**Standing calf machine: product brief**

**Who and why**
- Commercial gyms want a machine for the calves. The user stands on the toes under two shoulder pads, holds two handles and rises against weights built into the machine.
- Mid-priced, 300 a year.

**The user**
- Up to 120 kg, and 1.6 to 1.95 m tall.
- Pad height changes without tools, in steps of 60 mm or less, with at most 150 N to lift at the pads.
- Heels can sink at least 120 mm below the toes.
- Pads can rise at least 200 mm at every height setting.

**The resistance**
- At least 100 kg, chosen in seconds in steps of 10 kg or less.
- What is added on the weights is felt at the shoulders to within a quarter.

**Size and mass**
- Fits a floor bay of 1.4 x 1.4 m, moving parts included.
- At most 2.1 m high when idle with the pads set lowest.
- At most 270 kg complete.

**Duty and surroundings**
- Indoors, with sweat and daily cleaning. Gym staff won't grease pivots.
- Lasts 100,000 lifts at full resistance.
- Doesn't tip when pushed backwards with 250 N at the top of the frame, standing loose on the floor.
- Gyms may also fix it with their usual M12 floor anchors.

**Safety**
- EN ISO 20957, parts 1 and 2.
- Moving weights are guarded in use.

**Open**
- Layout, materials, processes and suppliers.

# The design

## What the shoulders and toes ask for

I design for a 136 kg user, which leaves a margin over the 120 kg asked. Over most of the stroke, the full weights and the moving arms put about 700 N on each pad. The toes then carry 136 × 9.81 + 1,400 = 2.7 kN, and I use 2.8 kN. A user who hangs on both handles puts 670 N on each.

Shoulders stand at about 0.82 of body height, so the pads should start near 1.31 m above the toes and reach 1.60 m. With the heels sunk, the shoulders are some 0.1 m lower, so a still lower start would keep the weight on them there.

## Getting the load from the shoulders to the weights

The user faces a pair of uprights. The weights run in a tower at the right, clear of the user. Three choices settle the rest.

| Choice | Taken | Alternative, and why it loses |
|---|---|---|
| Guiding the pads | Lever on a shaft, pads 700 mm ahead of it | Carriage on a vertical track: 1,400 N × 0.65 m = 910 Nm. On rollers 0.3 m apart that is 3 kN of side load in every lift |
| Fitting the user's height | Upright of adjustable length between the lever and a lower link | Raising the toe support by 0.29 m: the user would climb to 0.51 m above the floor |
| Driving the weights | Cable doubled round a pulley in the lower link | Single cable: the pulley moves 0.54 times as far as the pads, so 100 kg at the shoulders needs 185 kg of plates. With some 125 kg of frame and arms, that breaks the mass limit |

The lower link stays on its rubber rest while the height is changed, so the cable stays taut at every setting.

## Making 10 kg feel like 10 kg

The link's pulley sits 386 mm ahead of its shaft. The upright's pivot is directly above it at rest, so their forces nearly line up and the link tubes bend little.

At the start of a lift, the two strands pull down with 115 × 9.81 × (0.95 + 0.96) = 2.15 kN. The lever turns this into 2.15 × 378 / 700 = 1.16 kN at the pads, against a stack weight of 1.13 kN. For each millimetre at the pads, I estimate that the stack moves 0.95 to 1.15 mm in the first 280 mm of rise. At the lowest setting that climbs to about 1.24 mm at the bumper.

The bought pulleys run on 6203 bearings with a static rating of 4.75 kN. Two strands load the link's pulley with at most 2.3 kN.

## The stack

Each plate is flat bar, 400 × 100 × 28 mm, and weighs 8.4 kg after drilling. Thirteen plates, the top plate and the stem make 115 kg. They run on two 20 mm chromed rods, 200 mm apart. A 10 mm pin through a plate and the stem selects the load.

## Height lock

A 40 mm square post slides in a 50 mm square sleeve with a plastic liner. Seven holes, 28 mm apart, give 28 × 700 / 378 = 52 mm a step at the pads.

A 12 mm plunger carries the load, which I estimate at 3.3 kN at worst. In shear that is 3,300 / 113 = 29 MPa. On the post's 4 mm wall it bears with 3,300 / (12 × 4) = 69 MPa, and on the sleeve's 2.5 mm wall with 110 MPa.

At the highest setting the post still reaches 153 mm into the sleeve, which is more than the liner's 120 mm.

## Lever, yoke and handles

Two 50 mm square tubes run forward from a 25 mm shaft. At the upright's pivot they carry 1,400 × 332 mm = 465 Nm, or 34 MPa over both.

Two 6 mm ears hold the pivot and the yoke. The yoke is bent so that both arms, and the half-round pads under them, slope with the shoulders. Each ear reaches up to the yoke's top wall, so the pads' moment doesn't hinge on the thin rear wall alone.

The handles are 25 × 3 mm tube in S355, because they reach about 0.3 m back from their weld.

A rubber bumper between the ears ends the stroke when the sleeve swings against it. If the user arrives with 600 N to spare, I estimate 3 kN there at the lowest setting and 600 × 8.6 = 5.2 kN at the highest. The bumper, its bar and the welds are still to be worked out for that.

The bumper's bar is welded where it stops the sleeve after a swing of 40.3° against the lever. At the lowest setting, a degree of the link there moves the stack 9.98 mm and the underside of the pads 8.07 mm, which is 1.24 to 1. A stop at 42° would give 9.80 / 7.70 = 1.27. A stop at 39.5° would leave only 199 mm of rise at the highest setting, where the pads now have 208 mm. One millimetre at the bumper is 9 mm of that rise, so the welding jig sets the bar from the pivot's holes, to within 0.5 mm.

## Standing still on a loose floor

Two bent rails carry the toe beam, whose middle is 34 mm from that of the front legs, so the legs take most of the load. The beam is flat oval tube, 120 × 50 × 3 mm. With 2.8 kN in the middle of 658 mm it sees 461 Nm / 14,200 mm³ = 32 MPa.

A 250 N push at 1.83 m makes 458 Nm. I take the centre of mass in the stack's plane. The upright's feet end 97 mm behind that, which holds only 220 × 9.81 × 0.097 = 209 Nm. A slanted rear leg ends 318 mm behind it. The tipping edge then runs aslant from that foot to the outer upright's foot, some 250 mm from the centre of mass, which gives 220 × 9.81 × 0.25 = 540 Nm.

## How 300 a year are made

This volume pays for jigs and welding fixtures but for few moulds. Plate bushes are the clear case for one: 26 a machine, 7,800 a year.

| Pieces | Material | Process | What it asks of the shape |
|---|---|---|---|
| Uprights, beams, legs, link, arms | S235 tube | Saw, drill in jigs, weld, powder coat | Stock sections |
| Rails, yoke, outer upright | S235 tube | Bend | Large radii, straight ends |
| Toe beam; handles | S355 tube | Saw; bend | Stock sections |
| Flanges, ears, cheeks, feet | S235 (stop flange S355), mostly 6 mm | Laser cut | Flat outlines |
| Heel plate; toe treads | S235; aluminium 5052 | Punch, emboss, bend | Pattern clear of edges and rivets |
| Weight plates | S235 flat bar | Saw, drill, paint | Stock thickness |
| Guide rods, stem, axles | C45 | Turn or saw, hard chrome | Allowance for chrome |
| Plunger | 42CrMo4 | Turn, zinc plate | One diameter through the lock |
| Plate bushes | PA6 | Injection mould | Draft, even wall |
| Pads | Plywood, foam, leather | Rout, mould, sew | Cover closes behind the board |

Bolts through tubes pass welded ferrules, which keep the walls from being crushed. Weld nuts in the frame's tubes lie flush, so flanges sit flat.

The main bought parts are the flange bearing units, self-lubricating pivot bushes, pulleys, cable terminals, liner, tube plugs, bumper and fasteners. The pivot bushes need no grease.

## Order of assembly

1. Weld and coat each frame unit, then fit plugs, grommets and treads.
2. Join tower and column with the pulley brace and the stop brace. Add the rear leg.
3. Stand the rods in the bottom beam, leaning forward. Thread on buffers, plates and top plate, swing the rods upright and screw them fast.
4. Bolt on rails, heel plate and toe beam.
5. Hang the link, pin the upright to it, hang the lever and pin that to the upright.
6. Fit the low pulley and the cable's anchor, then adjust and lock the cable's ends. The cable is laid round each pulley as that goes in, from step 2 on.

## Check against the brief

| Target | Verdict |
|---|---|
| User of 120 kg | Met by calculation: designed for 136 kg |
| Users 1.6 to 1.95 m | Met with the feet level: pads stand 1.31 to 1.62 m above the toes, and shoulders at 0.82 × 1.6 = 1.31 m to 0.82 × 1.95 = 1.60 m. Missed at the bottom of the stroke for users below about 1.72 m: the weights land before the heels are right down |
| Height steps up to 60 mm | Met: 52 mm, without tools, by a knob on the plunger |
| At most 150 N to lift | To be tested; estimate 130 N |
| Heel drop 120 mm | Met: about 220 mm, down to the floor |
| Pad rise 200 mm | Met by calculation at the lowest setting: 340 mm. Not sure at the highest: of its 208 mm, the bar's 0.5 mm can take 4.3, and the tolerances of bumper and sleeve are still to be added up |
| 100 kg in 10 kg steps | Met: 115 kg, 8.4 kg a plate |
| Felt within a quarter | Met by estimate over the first 280 mm of rise, without friction: 0.95 to 1.15. Not shown at the very end of the longest stroke: it is 1.24, with next to nothing to spare, and 1 mm of squeeze in the bumper uses that up. Friction must be worked out, and the linkage or low pulley moved to bring the end down |
| Bay 1.4 × 1.4 m | Met: 1.24 × 1.18 m with the arms at full reach |
| Height 2.1 m | Met: 1.83 m |
| Mass 270 kg | To be weighed. Planned at 220 kg; the pieces add up to an estimated 244 kg, which leaves 26 kg for the guard panels |
| 100,000 full lifts | To be tested. The rail struts' weld toes are weakest, at an estimated 140,000 |
| 250 N push | Met by calculation; push test to follow |
| M12 anchors | Met: 14 mm holes in every foot |
| No greasing | Met: self-lubricating bushes, and ball bearings that are sold greased |
| Sweat and daily cleaning | Not shown: most steel is coated or plated, but the leather covers and the height pin's bare spring must be tried with sweat and cleaner |
| EN ISO 20957 | Open: the guard panels are missing, and the squeeze points at the rest block and bumper must be assessed. Then to be tested |
| Guarded weights | Missed as it stands: four clips are ready behind the stack, but the panels are still to be designed and must be on before use. The front one needs fixings of its own, a slot for the selector pin and its cord, and room before the plates, which run flush with the tower's front |
| Mid-priced | Not costed |

The step up of 0.22 m is my trade-off. With the toe beam 60 mm lower, the pads would start 1.37 m above the toes, which suits users from about 1.7 m only. Lowering the lever's shaft by 60 mm instead would put its right bearing over the cable's hole in the inner upright. A shorter post would give up overlap at the top setting. Even so, users below about 1.72 m have no weight on them with the heels right down.

The pads also tilt with the lever, by 28° over the longest stroke and by about 10° over a 120 mm raise. The half-round runs along the arm, so the foam has to take this up, which users have yet to try. The low pulley's cheeks are the next weakest welds, at an estimated 190,000 full lifts.

The model that follows doesn't have the guard panels, and it can't be released before it has them. Can you accept that your shortest users lose the weight at the very bottom? That miss stays open until you answer. If you can't, the pads must start some 0.1 m lower, with lever and upright laid out anew.

design.py (build123d, millimetres) builds the pieces and their assembly, and ends with product, the parts list, where each made piece names the folder of its shop programs. Its other words: bodies: what moves as one, the first standing still; joins: how the copies of a body hold; joints: a tree, each at 0 in the pose drawn; stops: copies that meet at the end of a range; loops: pins that close a linkage; couples: gears, screws, belts and cables; springs: their two ends; cables: drawn only; order: each copy with the way it comes from, and how far; show: about six seconds of the product at work; carries: the load of its use; yearly: how many are made in a year; spec: the ratings, loads, sizes and flows of such a product. Part 1 of 3:

FILE: design.py
"""Standing calf raise machine: a padded lever lifts a lower link through an adjustable upright, and the link lifts the stack by a cable."""
from functools import cache
from math import acos, asin, atan2, cos, degrees, hypot, radians, sin, sqrt, tan

from build123d import *


X, Y, Z = Vector(1, 0, 0), Vector(0, 1, 0), Vector(0, 0, 1)
SIDES = (-1, 1)
UP, DOWN = (Align.CENTER, Align.CENTER, Align.MIN), (Align.CENTER, Align.CENTER, Align.MAX)

# Stock
TUBE, TUBE_MID, TUBE_DEEP, CORNER = 50, 75, 100, 5
WALL = 2.5
PLATE, CAP, CAP_SKIRT = 6, 3, 15
HALF = TUBE / 2
PITCH = {8: 1.25, 10: 1.5, 12: 1.75}
TAP_DRILL = {8: 6.8, 10: 8.5, 12: 10.2}
CLEAR = {8: 9, 10: 11, 12: 13}
WASHER = {8: (8.4, 16, 1.6), 10: (10.5, 20, 2), 12: (13, 24, 2.5)}
WIDE_WASHER = (8.4, 24, 2)  # ISO 7093 M8, on the rubber block
HEXAGON = {8: (13, 5.3, 6.8), 10: (16, 6.4, 8.4), 12: (18, 7.5, 10.8)}  # across flats, head, nut
CAP_HEAD = {8: (13, 6)}  # diameter, key
WELD_NUT = {8: (14, 10), 12: (20, 14)}  # outside, length
FERRULE = {8: 14, 10: 16, 12: 18}  # welded through a tube so that its bolt doesn't crush it
WELD_GROOVE, NUT_SEAT = 2, 0.5  # holes for nuts and ferrules are countersunk; the weld fills this and is dressed flush

# Column and tower
HEIGHT, COLUMN_X, OUTER_X, MID_Y = 1829, 200, 730, 50
INSIDE = COLUMN_X - HALF
TOWER_SPAN, STACK_X = OUTER_X - COLUMN_X - TUBE, (COLUMN_X + OUTER_X) / 2
TOWER_TOP, TOWER_BEND = 1741, 150  # centre line of the bent top, which keeps the cable on the top pulley
FOOT, FOOT_HOLE, FOOT_HOLES = (90, 195), 14, 152  # holes for M12 floor anchors
BEAM_TOP, ROD_PLATE_Z, ROD_PLATE_W = PLATE + TUBE_MID, 1584, 70
TOWER_LINE = [(0, 0, PLATE), (0, 0, TOWER_TOP), (-HALF - TOWER_SPAN, 0, TOWER_TOP)]
CLIP_Z, CLIP_Y, CLIP_T, CLIP_W, CLIP_R, CLIP_END_R = (815, 1505), 68, 4, 26, 4, 10
CLIP_LINE, CLIP_HOLE = [(-30, 2), (38, 2), (38, 41)], 28

# Rails, toe beam and heel plate
RAIL_X, RAIL_Z, RAIL_END, RAIL_ANGLE, RAIL_BEND = 360, 195, -850, 16, 300
RAIL_ROOT = (RAIL_X - COLUMN_X) / sin(radians(RAIL_ANGLE))
RAIL_FRONT = -RAIL_END - PLATE - RAIL_ROOT * cos(radians(RAIL_ANGLE))
RAIL_FLANGE, RAIL_BOLTS_Z = (55, 90, 526), (116, 257, 500)  # width, bottom, top
STRUT_RISE, STRUT_REACH = (168, 240), (112, 160)
LEG_Y, HEEL_BOLT_Z, HEEL_BOLTS = -742, 68, 46
TOE_Y, TOE_W, TOE_PLATE, TOE_BOLTS = -708, 120, (210, 65), 160
TOE_WALL = 3
TOE_LENGTH = 2 * (RAIL_X - HALF - PLATE)
TREAD_X, TREAD_L, TREAD_T, TREAD_NOSE, TREAD_CORNER, TREAD_RIVETS = 185, 220, 1.5, 45, 6, (152, 30)
TREAD_FLAT = TOE_W - TUBE
RIVET_D, RIVET_HOLE, RIVET_HEAD, RIVET_CONE = 4, 4.1, 7.5, 120  # ISO 15978
# Treads and heel plate are plain sheet with the pattern of rolled floor plate struck into it
BAR, BAR_L, BAR_PITCH, BAR_CELL = (10, 2, 1), 46, 10, 58  # the shortest bar: length, width, height
HEEL_T, HEEL_R, HEEL_HALF, HEEL_FRONT, HEEL_EAR, HEEL_CORNER = 3, 4, 272, -53, 50, 8
HEEL_REAR, HEEL_SHOULDER, HEEL_ROUND = 450, 390, 60
HEEL_KNEE, HEEL_RAMP, HEEL_TOP = 284, 40, 92
EAR_X = RAIL_X - HALF - HEEL_T / 2
HEEL_LINE = [(HEEL_HALF, HEEL_T / 2), (HEEL_KNEE, HEEL_T / 2), (EAR_X, HEEL_T / 2 + (EAR_X - HEEL_KNEE) * tan(radians(HEEL_RAMP))), (EAR_X, HEEL_TOP)]
LOZENGE, LOZENGE_PITCH = (24, 4, 1.2), 40

# Pulley brace, rear leg and stop brace
BRACE_Z, BRACE_FLANGE, BRACE_BOLTS = 330, 182, 140
SADDLE, SADDLE_BACK, LEG_BOLTS, BRACKET_BOLTS = (170, 120), 26, 90, 130
REAR_LEG_ANGLE, REAR_LEG_Y, REAR_LEG_RISE = 38, 94, BRACE_Z - HALF - 2 * PLATE
REAR_LEG_L = REAR_LEG_RISE / cos(radians(REAR_LEG_ANGLE))
STOP_Y, STOP_Z, STOP_L, STOP_FLANGE, STOP_BOLTS = -124, 1120, 474, 165, 112
STUB_L = -STOP_Y - HALF - PLATE
REST_L, REST_SCREWS, REST_RIB = 140, 80, 14
REST_FERRULE = 17  # stands up into the rubber, which the washer squeezes by 1

# Cable drive
PULLEY_D, PULLEY_ROOT, PULLEY_LIP, HUB_HALF, CABLE_D = 120, 104, 8, 8, 5
CHEEK_GAP = 30  # cheeks and link tubes are welded over a gauge block
FORK_FILL = CHEEK_GAP - 0.6  # what goes between them leaves room for the powder coat and the draw of the welds
WRAP = (PULLEY_ROOT + CABLE_D) / 2
BEARING = (17, 40, 12)  # 6203, static rating 4.75 kN against 2.3 kN from two strands
HUB_D, HUB_LIP = 47, 35
LOW_PULLEY, LOW_KEEPER, ANCHOR = (MID_Y - WRAP, 420), (-68, 392), (-126, 360)  # y, z
REAR_PULLEY, REAR_KEEPER, TOP_PULLEY = (WRAP, 1612), (4, 1660), (STACK_X - WRAP, 1652)  # x, z
CABLE_HOLE, GROMMET = 22, (19, 25, 30, 2)  # bore, hole, flange and its thickness
CABLE_RISE = degrees(atan2(TOP_PULLEY[1] - REAR_PULLEY[1], TOP_PULLEY[0] - REAR_PULLEY[0]))
SPACER_D, SPACER_BORE, ANCHOR_SPACER, EYE_W, EYE_L = 15, 10.2, (18, 12.2), 16, 50
HAT_D, HAT_SPIGOT = 22, 5  # the pulley's spacers sit in its bearing
HOLLOW_L, HOLLOW_HEAD, HOLLOW_BORE = 60, 8, 5.5
HOLLOW_IN, EYE_HOLE, CABLE_STOP = (14, 18), 28, (9.6, 12)  # at the anchor and at the stem; they take up 30 and let out 8

# Lower link; its frame has y up and z forward from the shaft
LINK_Z, LINK_X, LINK_REAR, LINK_FRONT = 1212, CHEEK_GAP / 2 + HALF, 62, 477
SHAFT_D, SHAFT_END = 25, INSIDE - 2
FLANGE_BOLTS, FLANGE_HOLE, FLANGE_T, FLANGE_TILT = 99, 16, 13, 25  # UCFL205; the upper two are mounted aslant
LINK_TIES, TIE = (80, 200), 40
PIVOT_Y, PIVOT_Z, EAR_GAP, EAR_R = -336, 1302, 64, 30
LINK_U, EAR_RISE = MID_Y - PIVOT_Y, PIVOT_Z - LINK_Z
KEEPER_D, KEEPER_AT = 12, (-51, 47)
GUARD, GUARD_BACK = (140, 52), 9
AXLE_D, BUSH_SEAT, BUSH_L, BUSH_LIP, BUSH_FLANGE = 20, 23, 20, 1.5, 30  # ISO 3547 flanged bush, lined with PTFE
AXLE_FIT, AXLE_THREAD = AXLE_D - 0.1, 16  # the chrome adds 0.04
AXLE_FLAT, FLAT_L, EAR_PLAY = 8, PLATE + 0.5, 0.15  # a flat at one end keys each axle in its ear
PIVOT_CAP = (52, 8)

# Shoulder lever; its frame has y up and z forward from the shaft
LEVER_Y, LEVER_Z, LEVER_SLOPE, LEVER_X, LEVER_FRONT = 42, 1745, 16, 90, 410
LEVER_EAR_GAP, LEVER_W = 2 * (LEVER_X - HALF - PLATE), 58
LEVER_U = (LEVER_Y - PIVOT_Y - LEVER_W * sin(radians(LEVER_SLOPE))) / cos(radians(LEVER_SLOPE))
YOKE_U, YOKE_W, YOKE_LEG, YOKE_ROLL, YOKE_BEND = 444, 126, 224, 11, 250
ARM_X, ARM_L, ARM_SPLAY = 163, 430, 4
HANDLE_D, HANDLE_WALL, HANDLE_AT, HANDLE_BEND = 25, 3, 232, 50
HANDLE_CORNERS = [(172, 0, 0), (172, 24, -180), (156, -258, -346)]  # outward, up and forward from the arm's axis
GRIP_D, GRIP_START, COLLAR_D, COLLAR_L, COLLAR_LIP, COLLAR_BORE = 32, 34, 35, 16, 3, 27
PAD_AT, PAD_L, PAD_R, PAD_BOLTS = 240, 376, 68, 240
COVER_T, COVER_WRAP, QUILT, SEAM, QUILT_DEPTH = 1.5, 20, 44, 2, 1
BOARD_T, BOARD_W, TEE_NUT = 18, 122, (10, 11, 22, 1.5)
BOARD_L, PAD_SEAM = PAD_L - 8, PAD_L / 2 - 5

# Adjustable upright
POST, BOSS_D, TOP_BOSS_D = 40, 55, 60  # post and sleeve are precision tube EN 10305-5, within 0.3 outside
LINK = Pos(0, MID_Y, LINK_Z) * Rot(90, 0, 0)
LEVER = Pos(0, LEVER_Y, LEVER_Z) * Rot(90 + LEVER_SLOPE, 0, 0)
TOP_PIVOT = (LEVER * Pos(0, LEVER_W, LEVER_U)).position
SLEEVE_Z, PIN_Z, STOP_SCREW_Z = 1342, 1416, 1478
POST_TOP, POST_WALL, SETTINGS, SETTING_PITCH, SLOT_W = 1663, 4, 7, 28, 10
ADJUST, OVERRUN = (SETTINGS - 1) * SETTING_PITCH, (SLOT_W - 8) / 2  # the M8 stop screw ends the slide at the first hole, and just past the last
LINER_L, LINER_OUTSIDE, LINER_BORE, LINER_SLIT = 120, 44.4, 40.8, 6  # its wall fits the largest post in the smallest sleeve
BUTTON, BUTTON_HOLE, BUTTON_AT, TONGUE = (6, 1.1), 7, 14, (10, 32)
SWING, BUMPER, BUMPER_AT, TIE_BAR = 40.3, (40, 20), 80, (40, 12)  # the stroke ends when the sleeve has swung so far against the lever
BARREL_D, BARREL_L, NUT_THREAD, NUT_PITCH, NUT_AF, NUT_HEAD = 25, 24, 20, 1.5, 25, 8
PLUNGER_D, PIN_HOLE, PLUNGER_TIP, PLUNGER_COLLAR, PULL, KNOB_THREAD = 12, 12.5, 12, 4, 10, 16
SPRING_D, SPRING_WIRE, SPRING_L = 11.5, 1.1, 24
KNOB_D, KNOB_L, KNOB_Z = 30, 38, 33

# Weight stack
PLATES, WEIGHT, TOP_PLATE = 13, (400, 100, 28), (270, 100, 25)
ROD_D, ROD_SPAN, ROD_FOOT, ROD_PLAY, BUSH_D = 20, 200, 11, 0.5, 25
BUFFER_D, BUFFER_BORE, BUFFER_H, GUIDE_D, GUIDE_H = 55, 21, 42, 40, 48
STACK_Z = BEAM_TOP + BUFFER_H
STACK_TOP = STACK_Z + PLATES * WEIGHT[2]
STEM_D, STEM_UP, STEM_TIP, CROSS_PIN = 20, 80, 18, (8, 70)
SELECT_D, SELECT_HOLE, SELECT_L, SELECT_KNOB = 10, 10.5, 90, (25, 40)
STEM_HOLE = 12  # takes up what the plates' thickness and paint add up to
MAGNET, MAGNET_BORE, MAGNET_SEAT = (20, 3), 12, 20.25
PLATE_BUSH_L, BUSH_SINK = 12, 32  # the head lies in a countersink, under the next plate
RING_WIRE, RING_Z, RING_SINK = 2, 3, 34  # DIN 7993 A25 under each guide bush
TETHER_RING, TETHER_COIL = (30, 1.6), (8, 3, 7)  # diameter and wire; diameter, cord and pitch


# ---- Features that several pieces share

def tube_section(w, d, wall=WALL):
    RectangleRounded(w, d, CORNER)
    RectangleRounded(w - 2 * wall, d - 2 * wall, CORNER - wall, mode=Mode.SUBTRACT)


def tube(w, d, start, end, wall=WALL):
    with BuildPart() as part:
        with BuildSketch(Plane.XY.offset(start)):
            tube_section(w, d, wall)
        extrude(amount=end - start)
    return part.part


def ring(outside, bore, length, start=0):
    with BuildPart() as part:
        with BuildSketch(Plane.XY.offset(start)):
            Circle(outside / 2)
            if bore:
                Circle(bore / 2, mode=Mode.SUBTRACT)
        extrude(amount=length)
    return part.part


def turned(*corners):
    """A piece turned about Z through corners (diameter, z)."""
    with BuildPart() as part:
        with BuildSketch(Plane.XZ):
            Polygon(*[(d / 2, z) for d, z in corners], align=None)
        revolve(axis=Axis.Z)
    return part.part


def flat(w, h, holes=(), d=CLEAR[12], corner=6, thickness=PLATE):
    with BuildPart() as part:
        with BuildSketch():
            RectangleRounded(w, h, corner)
            for spot in holes:
                with Locations(spot):
                    Circle(d / 2, mode=Mode.SUBTRACT)
        extrude(amount=thickness)
    return part.part


def bent_strip(line, width, thickness, radius):
    """Sheet that is bent along a middle line in XZ."""
    with BuildPart() as part:
        with BuildSketch(Plane.XZ):
            with BuildLine():
                FilletPolyline(*line, radius=radius + thickness / 2)
            trace(line_width=thickness)
        extrude(amount=width / 2, both=True)
    return part.part


def seat(x, y, z, way):
    """A place on a face, its z pointing out of the face."""
    return Plane((x, y, z), z_dir=way).location


def drill(d, depth, *places):
    with Locations(*places):
        Cylinder(d / 2, depth, align=DOWN, mode=Mode.SUBTRACT)


def weld_hole(d, depth, *places):
    """A hole in a tube, countersunk for the weld; at both ends if it goes through both walls."""
    hole = turned((0, 0), (d + 2 * WELD_GROOVE, 0), (d, -WELD_GROOVE), (d, -WALL), (0, -WALL))
    with Locations(*places, *[place * seat(0, 0, -depth, -Z) for place in places if depth > WALL]):
        add(hole, mode=Mode.SUBTRACT)


def pilot_depth(d, depth):
    return depth + 6 * PITCH[d]


def tap(d, depth, *places):
    core, floor = TAP_DRILL[d], pilot_depth(d, depth)
    hole = turned((0, 0), (d, 0), (d, -depth), (core, -depth), (core, 0.3 * core - floor), (0, -floor))
    with Locations(*places):
        add(hole, mode=Mode.SUBTRACT)


def emboss(size, spots, thickness):
    """Raised bars, struck from below at spots (x, y, angle, length)."""
    _, width, rise = size
    bars = []
    for x, y, angle, length in spots:
        with BuildPart() as bar:
            with BuildSketch():
                SlotOverall(length + 2 * rise, width + 2 * rise)
            extrude(amount=rise, taper=45)
        bars.append(Pos(x, y) * Rot(0, 0, angle) * bar.part)
    add([Pos(0, 0, thickness) * bar for bar in bars])
    add(bars, mode=Mode.SUBTRACT)


def pair(span):
    return [s * span / 2 for s in SIDES]


# ---- Column and tower

# The upper housing on the tower leans the other way, to clear the cable's hole
FLANGE_PLACES = {s: [LINK, Pos(0, LEVER_Y, LEVER_Z) * Rot(90 - s * FLANGE_TILT, 0, 0)] for s in SIDES}
FLANGE_HOLES = {s: [(place * Pos(0, w, 0)).position for place in FLANGE_PLACES[s] for w in pair(FLANGE_BOLTS)] for s in SIDES}
CABLE_HOLES = [seat(s * HALF, 0, round(REAR_PULLEY[1] + WRAP / cos(radians(CABLE_RISE)) + (COLUMN_X + s * HALF - REAR_PULLEY[0]) * tan(radians(CABLE_RISE))), s * X) for s in SIDES]


def upright(side):
    with BuildPart() as part:
        add(tube(TUBE, TUBE_DEEP, PLATE, HEIGHT - CAP))
        weld_hole(WELD_NUT[12][0], WALL, *[seat(0, -MID_Y, z, -Y) for z in (*RAIL_BOLTS_Z, *[STOP_Z + h for h in pair(STOP_BOLTS)])])
        weld_hole(WELD_NUT[12][0], WALL, *[seat(-side * HALF, 0, BRACE_Z + h, -side * X) for h in pair(BRACE_BOLTS)])
        weld_hole(FERRULE[12], TUBE, *[seat(HALF, p.Y - MID_Y, p.Z, X) for p in FLANGE_HOLES[side]])
    return part.part


def make_column():
    return upright(-1)


def make_inner_upright():
    with BuildPart() as part:
        add(upright(1))
        drill(GROMMET[1], WALL, *CABLE_HOLES)  # each on the line of the cable
        weld_hole(WELD_NUT[8][0], WALL, *[seat(HALF, CLIP_Y - MID_Y, z, X) for z in CLIP_Z])
    return part.part


def make_outer_upright():
    with BuildPart() as part:
        with BuildLine():
            FilletPolyline(*TOWER_LINE, radius=TOWER_BEND)
        with BuildSketch(Plane.XY.offset(PLATE)):
            tube_section(TUBE, TUBE_DEEP)
        sweep()
        weld_hole(WELD_NUT[8][0], WALL, *[seat(-HALF, CLIP_Y - MID_Y, z, -X) for z in CLIP_Z])
    return part.part


def make_foot_plate():
    return flat(*FOOT, [(0, y) for y in pair(FOOT_HOLES)], FOOT_HOLE, corner=14)


def make_bottom_beam():
    with BuildPart() as part:
        add(tube(TUBE_MID, TUBE, *pair(TOWER_SPAN)))
        drill(ROD_D + ROD_PLAY, WALL, *[seat(-TUBE_MID / 2, 0, z, -X) for z in pair(ROD_SPAN)])
        drill(BUSH_D, WALL, seat(-TUBE_MID / 2, 0, 0, -X))  # room for the stem when the stack is dropped
    return part.part


def make_rod_plate():
    with BuildPart() as part:
        add(flat(TOWER_SPAN, ROD_PLATE_W, [(x, 0) for x in pair(ROD_SPAN)], CLEAR[10], corner=2))
        drill(CABLE_HOLE, PLATE, Pos(0, 0, PLATE))
    return part.part


def make_top_cheek():
    bottom, top = ROD_PLATE_Z + PLATE - TOP_PULLEY[1], TOWER_TOP - HALF - TOP_PULLEY[1]
    with BuildPart() as part:
        with BuildSketch():
            Polygon((-25, bottom), (18, bottom), (18, -48), (57, -22), (57, top), (-25, top), align=None)
            Circle(CLEAR[10] / 2, mode=Mode.SUBTRACT)
        extrude(amount=PLATE)
    return part.part


def make_outrigger():
    nose, root = -69, INSIDE - REAR_PULLEY[0]
    with BuildPart() as part:
        with BuildSketch() as sketch:
            Polygon((nose, -53), (root, -95), (root, 64), (nose, 64), align=None)
            fillet(sketch.vertices().group_by(Axis.X)[0], 12)
            with Locations((0, 0), Vector(REAR_KEEPER) - Vector(REAR_PULLEY)):
                Circle(CLEAR[10] / 2, mode=Mode.SUBTRACT)
        extrude(amount=PLATE)
    return part.part


def make_guard_clip():
    corner = CLIP_LINE[1][0]
    with BuildPart() as part:
        add(bent_strip(CLIP_LINE, CLIP_W, CLIP_T, CLIP_R))
        fillet(part.edges().group_by(Axis.Z)[-1].filter_by(Axis.X), CLIP_END_R)
        drill(CLEAR[8], CLIP_T, Pos(0, 0, CLIP_T))
        drill(WELD_NUT[8][0], CLIP_T, seat(corner + CLIP_T / 2, 0, CLIP_HOLE, X))  # the nut for a guard panel
    return part.part


# ---- Rails, toe beam and heel plate

RAIL_KNEE = Pos(RAIL_ROOT, 0, 0) * Rot(0, 0, RAIL_ANGLE)
RAIL_HOLES = [RAIL_KNEE * seat(RAIL_FRONT + RAIL_END - TOE_Y + y, HALF, 0, Y) for y in pair(TOE_BOLTS)]
RAIL_LINE = [(-10, 0, 0), RAIL_KNEE.position, (RAIL_KNEE * Pos(RAIL_FRONT, 0)).position]


def make_rail():
    with BuildPart() as part:
        with BuildLine():
            FilletPolyline(*RAIL_LINE, radius=RAIL_BEND)
        with BuildSketch(Plane.YZ.offset(RAIL_LINE[0][0])):
            tube_section(TUBE, TUBE_MID)
        sweep()
        split(bisect_by=Plane.YZ.rotated((0, 0, RAIL_ANGLE)))
        weld_hole(WELD_NUT[12][0], WALL, *RAIL_HOLES)
    return part.part


def make_rail_flange():
    width, bottom, top = RAIL_FLANGE
    return flat(width, top - bottom, [(0, z - (top + bottom) / 2) for z in RAIL_BOLTS_Z], corner=3)


def make_strut():
    with BuildPart() as part:
        with BuildSketch():
            Polygon(*[(x, 0) for x in STRUT_REACH], *[(0, z) for z in STRUT_RISE[::-1]], align=None)
        extrude(amount=PLATE)
    return part.part


def make_front_leg():
    with BuildPart() as part:
        add(tube(TUBE, TUBE_DEEP, PLATE, RAIL_Z - TUBE_MID / 2))
        weld_hole(FERRULE[12], TUBE, *[seat(HALF, y, HEEL_BOLT_Z, X) for y in pair(HEEL_BOLTS)])
    return part.part


TREAD_HOLES = [(x, y) for x in pair(TREAD_RIVETS[0]) for y in pair(TREAD_RIVETS[1])]

def make_toe_beam():
    with BuildPart() as part:
        with BuildSketch(Plane.YZ):
            SlotOverall(TOE_W, TUBE)
            SlotOverall(TOE_W - 2 * TOE_WALL, TUBE - 2 * TOE_WALL, mode=Mode.SUBTRACT)
        extrude(amount=TOE_LENGTH / 2, both=True)
        drill(RIVET_HOLE, TOE_WALL, *[Pos(s * TREAD_X + x, y, HALF) for s in SIDES for x, y in TREAD_HOLES])
    return part.part


def make_toe_plate():
    return flat(*TOE_PLATE, [(x, 0) for x in pair(TOE_BOLTS)], corner=10)

def tread_bars():
    """Five-bar pattern: a chequer of cells at 45 degrees; the bars are cut short at the edges and rivets."""
    step, spots = BAR_CELL / sqrt(2), []
    for i, j, k in [(i, j, k) for i in range(-3, 4) for j in (-1, 0, 1) for k in range(-2, 3) if (i + j) % 2 == 0]:
        angle = 45 if j else 135
        bar = Pos(i * step, j * step) * Rot(0, 0, angle) * Pos(0, k * BAR_PITCH)
        runs = [[]]
        for p in [(bar * Pos(u - BAR_L / 2, 0)).position for u in range(0, BAR_L + 1, 2)]:
            if abs(p.X) < TREAD_L / 2 - 5 and abs(p.Y) < TREAD_FLAT / 2 - 4 and min((p - Vector(h)).length for h in TREAD_HOLES) > 9:
                runs[-1].append(p)
            else:
                runs.append([])
        spots += [(*tuple((run[0] + run[-1]) / 2)[:2], angle, 2 * len(run) - 2) for run in runs if 2 * len(run) - 2 >= BAR[0]]
    return spots


def make_toe_tread():
    with BuildPart() as part:
        Box(TREAD_L, TREAD_FLAT, TREAD_T, align=UP)
        revolve(part.faces().sort_by(Axis.Y)[0], Axis((0, -TREAD_FLAT / 2, -HALF), X), TREAD_NOSE)
        corners = part.edges().filter_by(lambda edge: abs(edge.length - TREAD_T) < 0.01).sort_by(Axis.Y)
        fillet(corners[:2] + corners[-2:], TREAD_CORNER)
        with Locations(*[(x, y, TREAD_T) for x, y in TREAD_HOLES]):
            CounterSinkHole(RIVET_HOLE / 2, RIVET_HEAD / 2, counter_sink_angle=RIVET_CONE)
        emboss(BAR, tread_bars(), TREAD_T)
    return part.part


def heel_outline(reach):
    """The heel plate seen from above, with ears out to x = reach."""
    with BuildSketch() as sketch:
        with BuildLine():
            side = Polyline((0, HEEL_FRONT), (reach, HEEL_FRONT), (reach, HEEL_EAR), (HEEL_HALF, HEEL_EAR), (HEEL_HALF, HEEL_SHOULDER))
            mirror(side, Plane.YZ)
            ThreePointArc((HEEL_HALF, HEEL_SHOULDER), (0, HEEL_REAR), (-HEEL_HALF, HEEL_SHOULDER))
        make_face()
        fillet([v for v in sketch.vertices() if abs(v.Y - HEEL_SHOULDER) < 1], HEEL_ROUND)
        fillet([v for v in sketch.vertices() if abs(v.Y - HEEL_EAR) + abs(abs(v.X) - HEEL_HALF) < 1], HEEL_CORNER)
    return sketch.sketch


def lozenges():
    margin, face = 20, heel_outline(HEEL_KNEE).face()
    grid = [(i * LOZENGE_PITCH, HEEL_FRONT + 25 + j * LOZENGE_PITCH, 45 if (i + j) % 2 else 135) for i in range(-6, 7) for j in range(12)]
    return [(x, y, a, LOZENGE[0]) for x, y, a in grid if face.is_inside((x, y, 0)) and face.outer_wire().distance_to((x, y, 0)) > margin]


def make_heel_plate():
    ear = Pos(0, (HEEL_FRONT + HEEL_EAR) / 2) * bent_strip(HEEL_LINE, HEEL_EAR - HEEL_FRONT, HEEL_T, HEEL_R)
    with BuildPart() as part:
        extrude(heel_outline(HEEL_HALF + HEEL_CORNER + 1), HEEL_T, dir=Z)
        add(ear)
        mirror(ear, Plane.YZ)
        drill(CLEAR[12], 2 * RAIL_X, *[seat(RAIL_X, y, HEEL_BOLT_Z, X) for y in pair(HEEL_BOLTS)])
        emboss(LOZENGE, lozenges(), HEEL_T)
    return part.part


# ---- Pulley brace, rear leg and stop brace

def make_brace_tube():
    with BuildPart() as part:
        add(tube(TUBE, TUBE_MID, *pair(2 * (INSIDE - PLATE))))
        weld_hole(FERRULE[12], TUBE, *[seat(HALF, 0, z, X) for z in pair(LEG_BOLTS)])
        weld_hole(FERRULE[12], TUBE_MID, *[seat(0, TUBE_MID / 2, z, Y) for z in pair(BRACKET_BOLTS)])
    return part.part


def make_brace_flange():
    return flat(TUBE_MID, BRACE_FLANGE, [(0, z) for z in pair(BRACE_BOLTS)])


def make_low_cheek():
    front, rear, top = MID_Y - TUBE_MID / 2, MID_Y + TUBE_MID / 2, BRACE_Z + HALF
    with BuildPart() as part:
        with BuildSketch() as sketch:
            Polygon((rear - CORNER, top), (30, 482), (-58, 482), (-148, 372), (-148, 337), (front, 337), (front, top), align=None)
            fillet([v for v in sketch.vertices() if v.X < front - 1 or v.Y > top + 1], 8)
            with Locations(LOW_PULLEY, LOW_KEEPER):
                Circle(CLEAR[10] / 2, mode=Mode.SUBTRACT)
            with Locations(ANCHOR):
                Circle(CLEAR[12] / 2, mode=Mode.SUBTRACT)
        extrude(amount=PLATE)
    return part.part


def make_leg_saddle():
    return flat(*SADDLE, [(x, -SADDLE_BACK) for x in pair(LEG_BOLTS)])


def make_leg_bracket():
    return flat(SADDLE[0], TUBE, [(x, 0) for x in pair(BRACKET_BOLTS)], corner=3)


def make_rear_leg():
    with BuildPart() as part:
        add(tube(TUBE, TUBE, -TUBE, REAR_LEG_L + TUBE))
        split(bisect_by=Plane.XY.rotated((-REAR_LEG_ANGLE, 0, 0)))
        split(bisect_by=Plane.XY.rotated((-REAR_LEG_ANGLE, 0, 0)).offset(REAR_LEG_RISE), keep=Keep.BOTTOM)
    return part.part


def make_stop_tube():
    with BuildPart() as part:
        add(tube(TUBE, TUBE, *pair(STOP_L)))
        weld_hole(FERRULE[8], TUBE, *[seat(HALF, 0, z, X) for z in pair(REST_SCREWS)])
    return part.part


def make_stop_stub():
    return tube(TUBE, TUBE, 0, STUB_L)


def make_stop_flange():
    return flat(TUBE, STOP_FLANGE, [(0, z) for z in pair(STOP_BOLTS)], corner=3)


REST_H = LINK_Z - STOP_Z - TUBE


def make_rest_block():
    with BuildPart() as part:
        with BuildSketch():
            RectangleRounded(REST_L, TUBE, 6)
            with GridLocations(REST_RIB, TUBE, 9, 2):
                SlotOverall(14, 6, rotation=90, mode=Mode.SUBTRACT)
        extrude(amount=REST_H)
        drill(FERRULE[8] - 0.5, REST_H, *[Pos(x, 0, REST_H) for x in pair(REST_SCREWS)])
        drill(WIDE_WASHER[1] + 2, REST_H - REST_FERRULE - 1, *[Pos(x, 0, REST_H) for x in pair(REST_SCREWS)])
        with BuildSketch():
            SlotOverall(44, 14)  # cored from below
        extrude(amount=REST_H - 12, mode=Mode.SUBTRACT)
    return part.part


# ---- Ferrules and weld nuts

def ferrule(d, length):
    return ring(FERRULE[d], CLEAR[d], length, -length)


def make_frame_ferrule():
    return ferrule(12, TUBE)


def make_long_ferrule():
    return ferrule(12, TUBE_MID)


def make_link_ferrule():
    return ferrule(10, TUBE)


def make_rest_ferrule():
    return ferrule(8, TUBE + REST_FERRULE)


def make_arm_ferrule():
    return ferrule(8, TUBE)


def seated_nut(d):
    """Its collar sits in the foot of the countersink, which sets the face flush; the chamfer is the other flank of the weld groove."""
    outside, length = WELD_NUT[d]
    body, collar, root = outside - 0.2, outside + 2 * NUT_SEAT, WELD_GROOVE - NUT_SEAT
    return turned((d, 0), (collar - 2 * root, 0), (collar, -root), (body, -WELD_GROOVE - 0.1), (body, 1 - length), (body - 2, -length), (d, -length))


def make_weld_nut():
    return seated_nut(12)


def make_upright_nut():
    return seated_nut(8)


# ---- Lower link

def make_link_tube():
    with BuildPart() as part:
        add(tube(TUBE, TUBE, -LINK_REAR, LINK_FRONT))
        drill(SHAFT_D, TUBE, seat(HALF, 0, 0, X))
        weld_hole(FERRULE[10], TUBE, seat(HALF, 0, LINK_U, X))
    return part.part


def make_tube_lid():
    return flat(TUBE - WALL, TUBE - WALL, corner=4, thickness=CAP)


def make_stub_shaft():
    return ring(SHAFT_D, 0, SHAFT_END - CHEEK_GAP / 2)  # two stubs leave the cable a way between the tubes


def make_link_tie():
    return tube(TIE, TIE, 0, CHEEK_GAP)


def axle_hole(at, keyed):
    with BuildSketch() as hole:
        Circle(AXLE_FIT / 2 + EAR_PLAY)
        if keyed:
            split(bisect_by=Plane.YZ.offset(AXLE_FLAT + EAR_PLAY), keep=Keep.BOTTOM)
    add(Pos(*at) * hole.sketch, mode=Mode.SUBTRACT)


def link_ear(keyed):
    with BuildPart() as part:
        with BuildSketch():
            with BuildLine():
                crown = CenterArc((0, EAR_RISE), EAR_R, 45, 85)
                Polyline(crown @ 1, (-82, 57), (-82, HALF), (88, HALF), crown @ 0)
            make_face()
            axle_hole((0, EAR_RISE), keyed)
            with Locations(KEEPER_AT):
                Circle(KEEPER_D / 2, mode=Mode.SUBTRACT)
        extrude(amount=PLATE, dir=Z)
    return part.part


def make_link_ear():
    return link_ear(False)


def make_link_key_ear():
    return link_ear(True)


def make_keeper_pin():
    return ring(KEEPER_D, 0, EAR_GAP + 2 * PLATE + 2)


def make_pulley_guard():
    with BuildPart() as part:
        with BuildSketch() as sketch:
            Rectangle(*GUARD, align=(Align.CENTER, Align.MAX))
            fillet(sketch.vertices().group_by(Axis.Y)[0], 8)
        extrude(amount=PLATE)
    return part.part


# ---- Shoulder lever

def make_lever_tube():
    with BuildPart() as part:
        add(tube(TUBE, TUBE, -LINK_REAR, LEVER_FRONT))
        drill(SHAFT_D, TUBE, seat(HALF, 0, 0, X))
    return part.part


def make_lever_shaft():
    return ring(SHAFT_D, 0, 2 * SHAFT_END)


def lever_ear(keyed):
    """Carries the upright's pivot, and the yoke in its notch, which reaches the yoke's top wall; the weld fills the flare of that corner."""
    notch = TUBE / cos(radians(YOKE_ROLL))
    ledge = YOKE_W - (LEVER_X - HALF) * tan(radians(YOKE_ROLL)) - notch / 2
    rear, front = YOKE_U - HALF, YOKE_U + HALF - CORNER
    with BuildPart() as part:
        with BuildSketch():
            Polygon((240, -18), (LEVER_FRONT, -18), (front, ledge - 35), (front, ledge), (rear, ledge), (rear, ledge + notch), (rear - 30, ledge + 42), (240, 18), align=None)
            axle_hole((LEVER_U, LEVER_W), keyed)
        extrude(amount=PLATE)
    return part.part


def make_lever_ear():
    return lever_ear(False)


def make_lever_key_ear():
    return lever_ear(True)


def make_lever_tie():
    """Joins both ears and carries the bumper."""
    with BuildPart() as part:
        Box(LEVER_EAR_GAP, *TIE_BAR, align=DOWN)
        drill(8, TIE_BAR[1], Pos())
    return part.part


YOKE_ENDS = [(Rot(0, 0, -s * YOKE_ROLL) * Pos(s * YOKE_LEG, 0)).position for s in SIDES]


def make_yoke():
    with BuildPart() as part:
        with BuildLine() as path:
            FilletPolyline(YOKE_ENDS[0], (0, 0), YOKE_ENDS[1], radius=YOKE_BEND)
        with BuildSketch(Plane(YOKE_ENDS[0], x_dir=Z, z_dir=-YOKE_ENDS[0])):
            tube_section(TUBE, TUBE)
        sweep(path=path.line)
    return part.part


def make_arm():
    with BuildPart() as part:
        add(tube(TUBE, TUBE, -TUBE, ARM_L))
        split(bisect_by=Plane.XY.rotated((0, -ARM_SPLAY, 0)))
        drill(HANDLE_D, TUBE, seat(HALF, 0, HANDLE_AT, X))
        weld_hole(FERRULE[8], TUBE, *[seat(0, HALF, PAD_AT + z, Y) for z in pair(PAD_BOLTS)])
    return part.part


def handle_line(side, start):
    return [Vector(side * x, y, z) for x, y, z in [(start, 0, 0), *HANDLE_CORNERS]]


def handle(side, start, outside, bore):
    with BuildPart() as part:
        with BuildLine():
            FilletPolyline(*handle_line(side, start), radius=HANDLE_BEND)
        with BuildSketch(Plane.YZ.offset(side * start)):
            Circle(outside / 2)
            Circle(bore / 2, mode=Mode.SUBTRACT)
        sweep()
    return part.part


def make_left_handle():
    return handle(-1, -HALF, HANDLE_D, HANDLE_D - 2 * HANDLE_WALL)


def make_right_handle():
    return handle(1, -HALF, HANDLE_D, HANDLE_D - 2 * HANDLE_WALL)


def make_left_grip():
    return handle(-1, GRIP_START, GRIP_D, HANDLE_D)


def make_right_grip():
    return handle(1, GRIP_START, GRIP_D, HANDLE_D)


def make_handle_lid():
    return ring(HANDLE_D, 0, CAP)


def make_grip_cap():
    top = COLLAR_L - COLLAR_LIP
    return turned((0, -COLLAR_LIP), (COLLAR_D - 2, -COLLAR_LIP), (COLLAR_D, 1 - COLLAR_LIP), (COLLAR_D, top), (GRIP_D, top), (GRIP_D, 0), (0, 0))


def make_grip_collar():
    with BuildPart() as part:
        add(make_grip_cap())
        drill(COLLAR_BORE, COLLAR_LIP, Pos(0, 0, 0))
    return part.part


# ---- Shoulder pads; z = 0 is the arm's underside

PAD_OPENING = (BOARD_W - 2 * COVER_WRAP, 2 * PAD_SEAM)
PAD_HOLES = [(0, y) for y in pair(PAD_BOLTS)]


def make_pad_board():
    return flat(BOARD_W, BOARD_L, PAD_HOLES, TEE_NUT[0], corner=12, thickness=BOARD_T)


def make_pad_backing():
    return flat(*PAD_OPENING, PAD_HOLES, CLEAR[8], corner=2, thickness=COVER_T)


def make_pad_foam():
    radius = PAD_R - COVER_T - QUILT_DEPTH
    with BuildPart() as part:
        with BuildSketch(Plane.XZ):
            Circle(radius)
        extrude(amount=PAD_L / 2, both=True)
        split(bisect_by=Plane.XY, keep=Keep.BOTTOM)
        for s in SIDES:
            split(bisect_by=Plane((0, s * BOARD_L / 2, 0), z_dir=(0, -s, tan(radians(2)))))  # draft
        fillet(part.edges().filter_by(GeomType.ELLIPSE), 8)
        drill(TEE_NUT[2] + 2, 3, *[Pos(*spot) for spot in PAD_HOLES])
    return part.part


@cache
def quilted(inset):
    """The pad's shape with its hexagonal quilting, so far under the cover's face."""
    radius, half, cell = PAD_R - inset, PAD_L / 2 - inset, (QUILT - SEAM) / 2 - inset / 3
    row, slope = QUILT * sqrt(3) / 2, QUILT_DEPTH + 0.3
    tiles = {}
    for i in range(-3, 4):
        with BuildPart() as tile:
            with BuildSketch(Plane.XY.offset(15 - PAD_R)):
                RegularPolygon(cell, 6, major_radius=False)
                if abs(i) == 3:  # the top rows end under the edge
                    split(bisect_by=Plane((-i / 3 * (7 - inset / 3), 0, 0), z_dir=i * X))
            extrude(amount=-15)
            Cylinder(radius, 2 * QUILT, rotation=(90, 0, 0), mode=Mode.INTERSECT)
            chamfer(tile.faces().filter_by(GeomType.CYLINDER).edges(), slope)
        tiles[i] = Rot(0, degrees(i * row / PAD_R), 0) * tile.part
    with BuildPart() as ends:
        with BuildSketch(Plane.XZ):
            with Locations(*[(i * row, (j + i % 2 / 2) * QUILT - 16) for i in (-1, 0, 1) for j in (-1, 0)]):
                RegularPolygon(cell, 6, major_radius=False)
            Circle(PAD_R - 8 - inset / 3, mode=Mode.INTERSECT)
            with Locations((0, BOARD_T - 4 - inset / 3)):
                Rectangle(2 * PAD_R, PAD_R, align=(Align.CENTER, Align.MIN), mode=Mode.SUBTRACT)
        extrude(amount=half, both=True)
        chamfer(ends.faces().filter_by(Plane.XZ).edges(), slope)
    with BuildPart() as part:
        Cylinder(radius - QUILT_DEPTH, 2 * (half - QUILT_DEPTH), rotation=(90, 0, 90))
        split(bisect_by=Plane.XY.offset(COVER_T + BOARD_T - inset), keep=Keep.BOTTOM)
        fillet(part.edges(), 3.5 - inset)
        add(ends.part)
        add([Pos(0, (j - 3.5 + i % 2 / 2) * QUILT) * tile for i, tile in tiles.items() for j in range(8 - i % 2)])
    return Pos(0, 0, -COVER_T - BOARD_T) * part.part


def pad_opening(height):
    """The cover's skived edges under the backing."""
    with BuildPart() as part:
        with BuildSketch(Plane.XY.offset(-COVER_T)):
            Rectangle(PAD_OPENING[0] + 2 * COVER_T, PAD_L + 2 * height)
        extrude(amount=height, taper=45)
    return part.part


def make_pad_cover():
    """One sheet round the foam, from seam to seam."""
    with BuildPart() as part:
        add(quilted(0))
        Box(3 * PAD_R, 2 * PAD_SEAM, 3 * PAD_R, mode=Mode.INTERSECT)
        add([quilted(COVER_T), pad_opening(COVER_T)], mode=Mode.SUBTRACT)
    return part.part


def make_pad_end():
    """Sewn to each end of the cover; its seam allowance and its flap under the backing are left out."""
    with BuildPart() as part:
        add(quilted(0))
        split(bisect_by=Plane((0, PAD_SEAM, 0), z_dir=Y))
        add(quilted(COVER_T), mode=Mode.SUBTRACT)
    return part.part


# ---- Adjustable upright, pivots and height pin

SLOT_ENDS = (STOP_SCREW_Z - PIVOT_Z + OVERRUN, STOP_SCREW_Z - PIVOT_Z + ADJUST)


def make_post():
    with BuildPart() as part:
        add(tube(POST, POST, 0, POST_TOP - PIVOT_Z, POST_WALL))
        drill(BOSS_D, POST, seat(POST / 2, 0, 0, X))
        drill(PIN_HOLE, POST_WALL, *[seat(-POST / 2, 0, PIN_Z - PIVOT_Z + k * SETTING_PITCH, -X) for k in range(SETTINGS)])
        with BuildSketch(Plane.XZ.offset(POST / 2)):
            SlotCenterPoint((0, sum(SLOT_ENDS) / 2), (0, SLOT_ENDS[1]), SLOT_W)
        extrude(amount=-POST_WALL, mode=Mode.SUBTRACT)
    return part.part


def make_sleeve():
    with BuildPart() as part:
        add(tube(TUBE, TUBE, SLEEVE_Z - TOP_PIVOT.Z, 0))
        drill(TOP_BOSS_D, TUBE, seat(HALF, 0, 0, X))
        drill(PIN_HOLE, WALL, seat(-HALF, 0, PIN_Z - TOP_PIVOT.Z, -X))
        drill(WELD_NUT[8][0], WALL, seat(0, -HALF, STOP_SCREW_Z - TOP_PIVOT.Z, -Y))
        drill(BUTTON_HOLE, TUBE, seat(HALF, 0, SLEEVE_Z + BUTTON_AT - TOP_PIVOT.Z, X))
    return part.part


def boss_length(gap):
    return gap - 2 * BUSH_LIP - 1


def boss(d, gap):
    half = boss_length(gap) / 2
    return turned((BUSH_SEAT, -half), (d - 2, -half), (d, 1 - half), (d, half - 1), (d - 2, half), (BUSH_SEAT, half))


def make_post_boss():
    return boss(BOSS_D, EAR_GAP)


def make_sleeve_boss():
    return boss(TOP_BOSS_D, LEVER_EAR_GAP)


def axle(gap):
    d, half = AXLE_FIT, gap / 2 + PLATE
    with BuildPart() as part:
        add(turned((0, -half), (d - 2, -half), (d, 1 - half), (d, half - 1), (d - 2, half), (0, half)))
        tap(8, AXLE_THREAD, *[seat(0, 0, s * half, s * Z) for s in SIDES])
        with Locations((AXLE_FLAT, 0, half)):
            Box(d, d, FLAT_L, align=(Align.MIN, Align.CENTER, Align.MAX), mode=Mode.SUBTRACT)
    return part.part


def make_link_axle():
    return axle(EAR_GAP)


def make_lever_axle():
    return axle(LEVER_EAR_GAP)


SINK_D = 18  # head of ISO 10642 M8


def make_pivot_cap():
    d, h = PIVOT_CAP
    return turned((CLEAR[8], 0), (d, 0), (d, h - 3), (d - 6, h), (SINK_D, h), (CLEAR[8], h - (SINK_D - CLEAR[8]) / 2))


NUT_END = PLUNGER_COLLAR + PULL
BARREL_BORE, BARREL_THREAD = NUT_THREAD - NUT_PITCH, BARREL_L - NUT_END + 2


def make_barrel():
    return turned((BARREL_BORE, 0), (BARREL_D, 0), (BARREL_D, BARREL_L), (NUT_THREAD, BARREL_L), (NUT_THREAD, BARREL_L - BARREL_THREAD), (BARREL_BORE, BARREL_L - BARREL_THREAD))


NUT_NECK, NUT_RELIEF, NUT_BORE, SPRING_ROOM = 17.6, 2.5, 8.2, 12.5

def make_retainer():
    seat_z = PLUNGER_COLLAR + SPRING_L
    with BuildPart() as part:
        add(turned((0, NUT_END), (NUT_THREAD - 2, NUT_END), (NUT_THREAD, NUT_END + 1), (NUT_THREAD, BARREL_L - NUT_RELIEF), (NUT_NECK, BARREL_L - NUT_RELIEF), (NUT_NECK, BARREL_L), (0, BARREL_L)))
        with BuildSketch(Plane.XY.offset(BARREL_L)):
            RegularPolygon(NUT_AF / 2, 6, major_radius=False)
        extrude(amount=NUT_HEAD)
        drill(NUT_BORE, BARREL_L, Pos(0, 0, BARREL_L + NUT_HEAD))
        drill(SPRING_ROOM, seat_z, Pos(0, 0, seat_z))
    return part.part

def make_plunger():
    top = KNOB_Z + KNOB_THREAD
    return turned((0, -PLUNGER_TIP), (PLUNGER_D - 3, -PLUNGER_TIP), (PLUNGER_D, 1.5 - PLUNGER_TIP), (PLUNGER_D, 0), (17, 0), (17, PLUNGER_COLLAR), (8, PLUNGER_COLLAR), (8, top - 1), (6, top), (0, top))


def make_spring():
    return ring(SPRING_D, SPRING_D - 2 * SPRING_WIRE, SPRING_L)


def knob(d, length):
    with BuildPart() as part:
        with BuildSketch(Plane.XZ):
            with BuildLine():
                Polyline((d / 2, length - 7), (d / 2, length - 2), (d / 2 - 2, length), (0, length), (0, 0), (d / 2, 0), (d / 2, 5))
                ThreePointArc((d / 2, 5), (d / 2 - 3, length / 2 - 1), (d / 2, length - 7))
            make_face()
        revolve(axis=Axis.Z)
    return part.part


def make_height_knob():
    with BuildPart() as part:
        add(knob(KNOB_D, KNOB_L))
        tap(8, KNOB_THREAD + 2, seat(0, 0, 0, -Z))
    return part.part


# ---- Weight stack

def weight(length, depth, height):
    with BuildPart() as part:
        with BuildSketch(Plane.YZ):
            RectangleRounded(depth, height, 2, align=(Align.CENTER, Align.MIN))
        extrude(amount=length / 2, both=True)
        drill(BUSH_D, height, *[Pos(x, 0, height) for x in pair(ROD_SPAN)])
    return part.part


def make_weight_plate():
    length, depth, height = WEIGHT
    with BuildPart() as part:
        add(weight(*WEIGHT))
        drill(BUSH_D, height, Pos(0, 0, height))
        drill(SELECT_HOLE, depth, seat(0, -depth / 2, height / 2, -Y))
        with Locations(*[(x, 0, height) for x in pair(ROD_SPAN)]):
            CounterSinkHole(BUSH_D / 2, BUSH_SINK / 2, counter_sink_angle=90)
    return part.part


CROSS_PIN_DEPTH = 76


def make_top_plate():
    length, depth, height = TOP_PLATE
    with BuildPart() as part:
        add(weight(*TOP_PLATE))
        drill(STEM_D + 0.25, height, Pos(0, 0, height))
        drill(CROSS_PIN[0], CROSS_PIN_DEPTH, seat(0, depth / 2, height / 2, Y))  # from behind
        with Locations(*[seat(x, 0, 0, -Z) for x in pair(ROD_SPAN)]):
            CounterSinkHole(BUSH_D / 2, RING_SINK / 2, counter_sink_angle=90)
    return part.part


def make_plate_bush():
    d, bore, head, draft = BUSH_D + 0.1, ROD_D + 2 * ROD_PLAY, BUSH_SINK - 4, 0.2
    neck = (d - BUSH_SINK) / 2
    return turned((bore, -PLATE_BUSH_L), (d - 0.7, -PLATE_BUSH_L), (d, neck - 2.5), (d, neck), (head, -2), (head, -0.4), (bore + draft, -0.4))


GUIDE_SHANK, RING_AT = TOP_PLATE[2] - 0.5, TOP_PLATE[2] - RING_Z


def make_guide_bush():
    d, bore = BUSH_D + 0.1, ROD_D + ROD_PLAY
    with BuildPart() as part:
        add(turned((bore, -GUIDE_H), (GUIDE_D - 3, -GUIDE_H), (GUIDE_D, 1.5 - GUIDE_H), (GUIDE_D, 0), (d, 0), (d, GUIDE_SHANK - 0.5), (d - 1, GUIDE_SHANK), (bore, GUIDE_SHANK)))
        add(ring(GUIDE_D, BUSH_D - RING_WIRE, RING_WIRE, RING_AT - RING_WIRE / 2), mode=Mode.SUBTRACT)
    return part.part


STEM_END, STEM_THREAD = -PLATES * WEIGHT[2] - STEM_TIP, 50
STEM_HOLES = [(CROSS_PIN[0], TOP_PLATE[2] / 2), *[(STEM_HOLE, -(k + 0.5) * WEIGHT[2]) for k in range(PLATES)]]  # diameter, z


def make_stem():
    with BuildPart() as part:
        add(turned((0, STEM_END), (8, STEM_END), (STEM_D, STEM_END + 12), (STEM_D, STEM_UP), (0, STEM_UP)))
        tap(12, STEM_THREAD, Pos(0, 0, STEM_UP))
        for d, z in STEM_HOLES:
            drill(d, STEM_D, seat(0, STEM_D / 2, z, Y))
    return part.part


ROD_THREAD = 22


def make_guide_rod():
    with BuildPart() as part:
        add(ring(ROD_D, 0, ROD_PLATE_Z - ROD_FOOT, ROD_FOOT))
        tap(10, ROD_THREAD, Pos(0, 0, ROD_PLATE_Z))
    return part.part


def make_buffer():
    return ring(BUFFER_D, BUFFER_BORE, BUFFER_H)


def make_selector_pin():
    top = MAGNET[1] + KNOB_THREAD
    return turned((0, -SELECT_L), (SELECT_D - 4, -SELECT_L), (SELECT_D, 3 - SELECT_L), (SELECT_D, top - 1), (SELECT_D - 2, top), (0, top))


def make_selector_knob():
    with BuildPart() as part:
        add(knob(*SELECT_KNOB))
        tap(SELECT_D, MAGNET[1] + KNOB_THREAD + 2, seat(0, 0, 0, -Z))
        drill(MAGNET_SEAT, MAGNET[1], seat(0, 0, 0, -Z))
    return part.part


# ---- Cable drive

def make_pulley_spacer():
    length = (FORK_FILL - BEARING[2]) / 2
    return turned((SPACER_BORE, -HAT_SPIGOT), (BEARING[0] - 1, -HAT_SPIGOT), (BEARING[0], 0.5 - HAT_SPIGOT), (BEARING[0], 0), (HAT_D, 0), (HAT_D, length - 1), (HAT_D - 2, length), (SPACER_BORE, length))


def make_keeper_sleeve():
    return ring(SPACER_D, SPACER_BORE, FORK_FILL)


def make_anchor_spacer():
    return ring(*ANCHOR_SPACER, (FORK_FILL - EYE_W) / 2)


def make_hollow_screw():
    with BuildPart() as part:
        add(turned((0, -HOLLOW_L), (10, -HOLLOW_L), (12, 1 - HOLLOW_L), (12, 0), (0, 0)))
        with BuildSketch():
            RegularPolygon(HEXAGON[12][0] / 2, 6, major_radius=False)
        extrude(amount=HOLLOW_HEAD)
        drill(HOLLOW_BORE, HOLLOW_L + HOLLOW_HEAD, Pos(0, 0, HOLLOW_HEAD))
    return part.part


# ---- Bought parts

def hexagon(d, height, bore=0):
    flats = HEXAGON[d][0]
    with BuildPart() as part:
        with BuildSketch():
            RegularPolygon(flats / 2, 6, major_radius=False)
        extrude(amount=height)
        add(turned((bore, 0), (flats, 0), (1.2 * flats, 0.08 * flats), (1.2 * flats, height - 0.08 * flats), (flats, height), (bore, height)), mode=Mode.INTERSECT)
    return part.part


def bolt(d, length):
    with BuildPart() as part:
        add(hexagon(d, HEXAGON[d][1]))
        Cylinder(d / 2, length, align=DOWN)
    return part.part


def nut(d):
    """ISO 10511, with its nylon ring."""
    flats, _, height = HEXAGON[d]
    with BuildPart() as part:
        add(hexagon(d, height, d))
        add(turned((d, height), (0.94 * flats, height), (0.8 * flats, height + 0.3 * d), (d, height + 0.3 * d)))
    return part.part


def snap_ring():
    with BuildPart() as part:
        Torus(BUSH_D / 2, RING_WIRE / 2, major_angle=345)
    return part.part


def washer(bore, outside, thickness):
    return ring(outside, bore, thickness)


def socket_screw(d, length, head, key):
    """head: corners (diameter, z) from the shank to the top."""
    top = head[-1][1]
    with BuildPart() as part:
        add(turned((0, -length), (d, -length), *head, (0, top)))
        with BuildSketch(Plane.XY.offset(top)):
            RegularPolygon(key / 2, 6, major_radius=False)
        extrude(amount=-0.35 * d, mode=Mode.SUBTRACT)
    return part.part


def cap_screw(d, length):
    head, key = CAP_HEAD[d]
    return socket_screw(d, length, [(d, 0), (head, 0), (head, 0.9 * d), (0.9 * head, d)], key)


def weld_nut(d):
    outside, length = WELD_NUT[d]
    return ring(outside, d, length, -length)


def tee_nut():
    barrel, length, flange, thickness = TEE_NUT
    return turned((8, -thickness), (flange, -thickness), (flange, 0), (barrel, 0), (barrel, length), (8, length))


def flange_housing():
    with BuildPart() as part:
        with BuildSketch():
            with BuildLine():
                CenterArc((0, 0), 34, 0, 360)
                for x in pair(FLANGE_BOLTS):
                    CenterArc((x, 0), 15.5, 0, 360)
            make_hull()
        extrude(amount=FLANGE_T)
        Cone(33, 28, 27, align=UP)
        drill(34.2, 27, Pos(0, 0, 27))
        drill(FLANGE_HOLE, FLANGE_T, *[Pos(x, 0, FLANGE_T) for x in pair(FLANGE_BOLTS)])
    return part.part


SET_SCREW = seat(0, SHAFT_D / 2 + 6, 31.5, Y)


def flange_insert():
    with BuildPart() as part:
        add(ring(34, SHAFT_D, 34, 2))
        drill(6, 7, SET_SCREW)
    return part.part


def rod_end():
    with BuildPart() as part:
        Cylinder(16, 12, rotation=(0, 90, 0))
        Cylinder(9, EYE_W, rotation=(0, 90, 0))
        add(turned((0, 12), (12, 12), (18, 22), (18, EYE_L - 6), (22, EYE_L - 6), (22, EYE_L), (0, EYE_L)))
        drill(12, EYE_W, seat(EYE_W / 2, 0, 0, X))
        drill(12, EYE_HOLE, Pos(0, 0, EYE_L))
    return part.part


def cable_stop():
    """Swaged on the bare 4 mm rope, at its full strength; it passes the core of M12 and turns on the hollow screw's tip."""
    d, length = CABLE_STOP
    with BuildPart() as part:
        with Locations((0, 0, -3.5)):
            Sphere(d / 2)
        Cylinder(3, length, align=DOWN)
        split(bisect_by=Plane.XY, keep=Keep.BOTTOM)
    return part.part
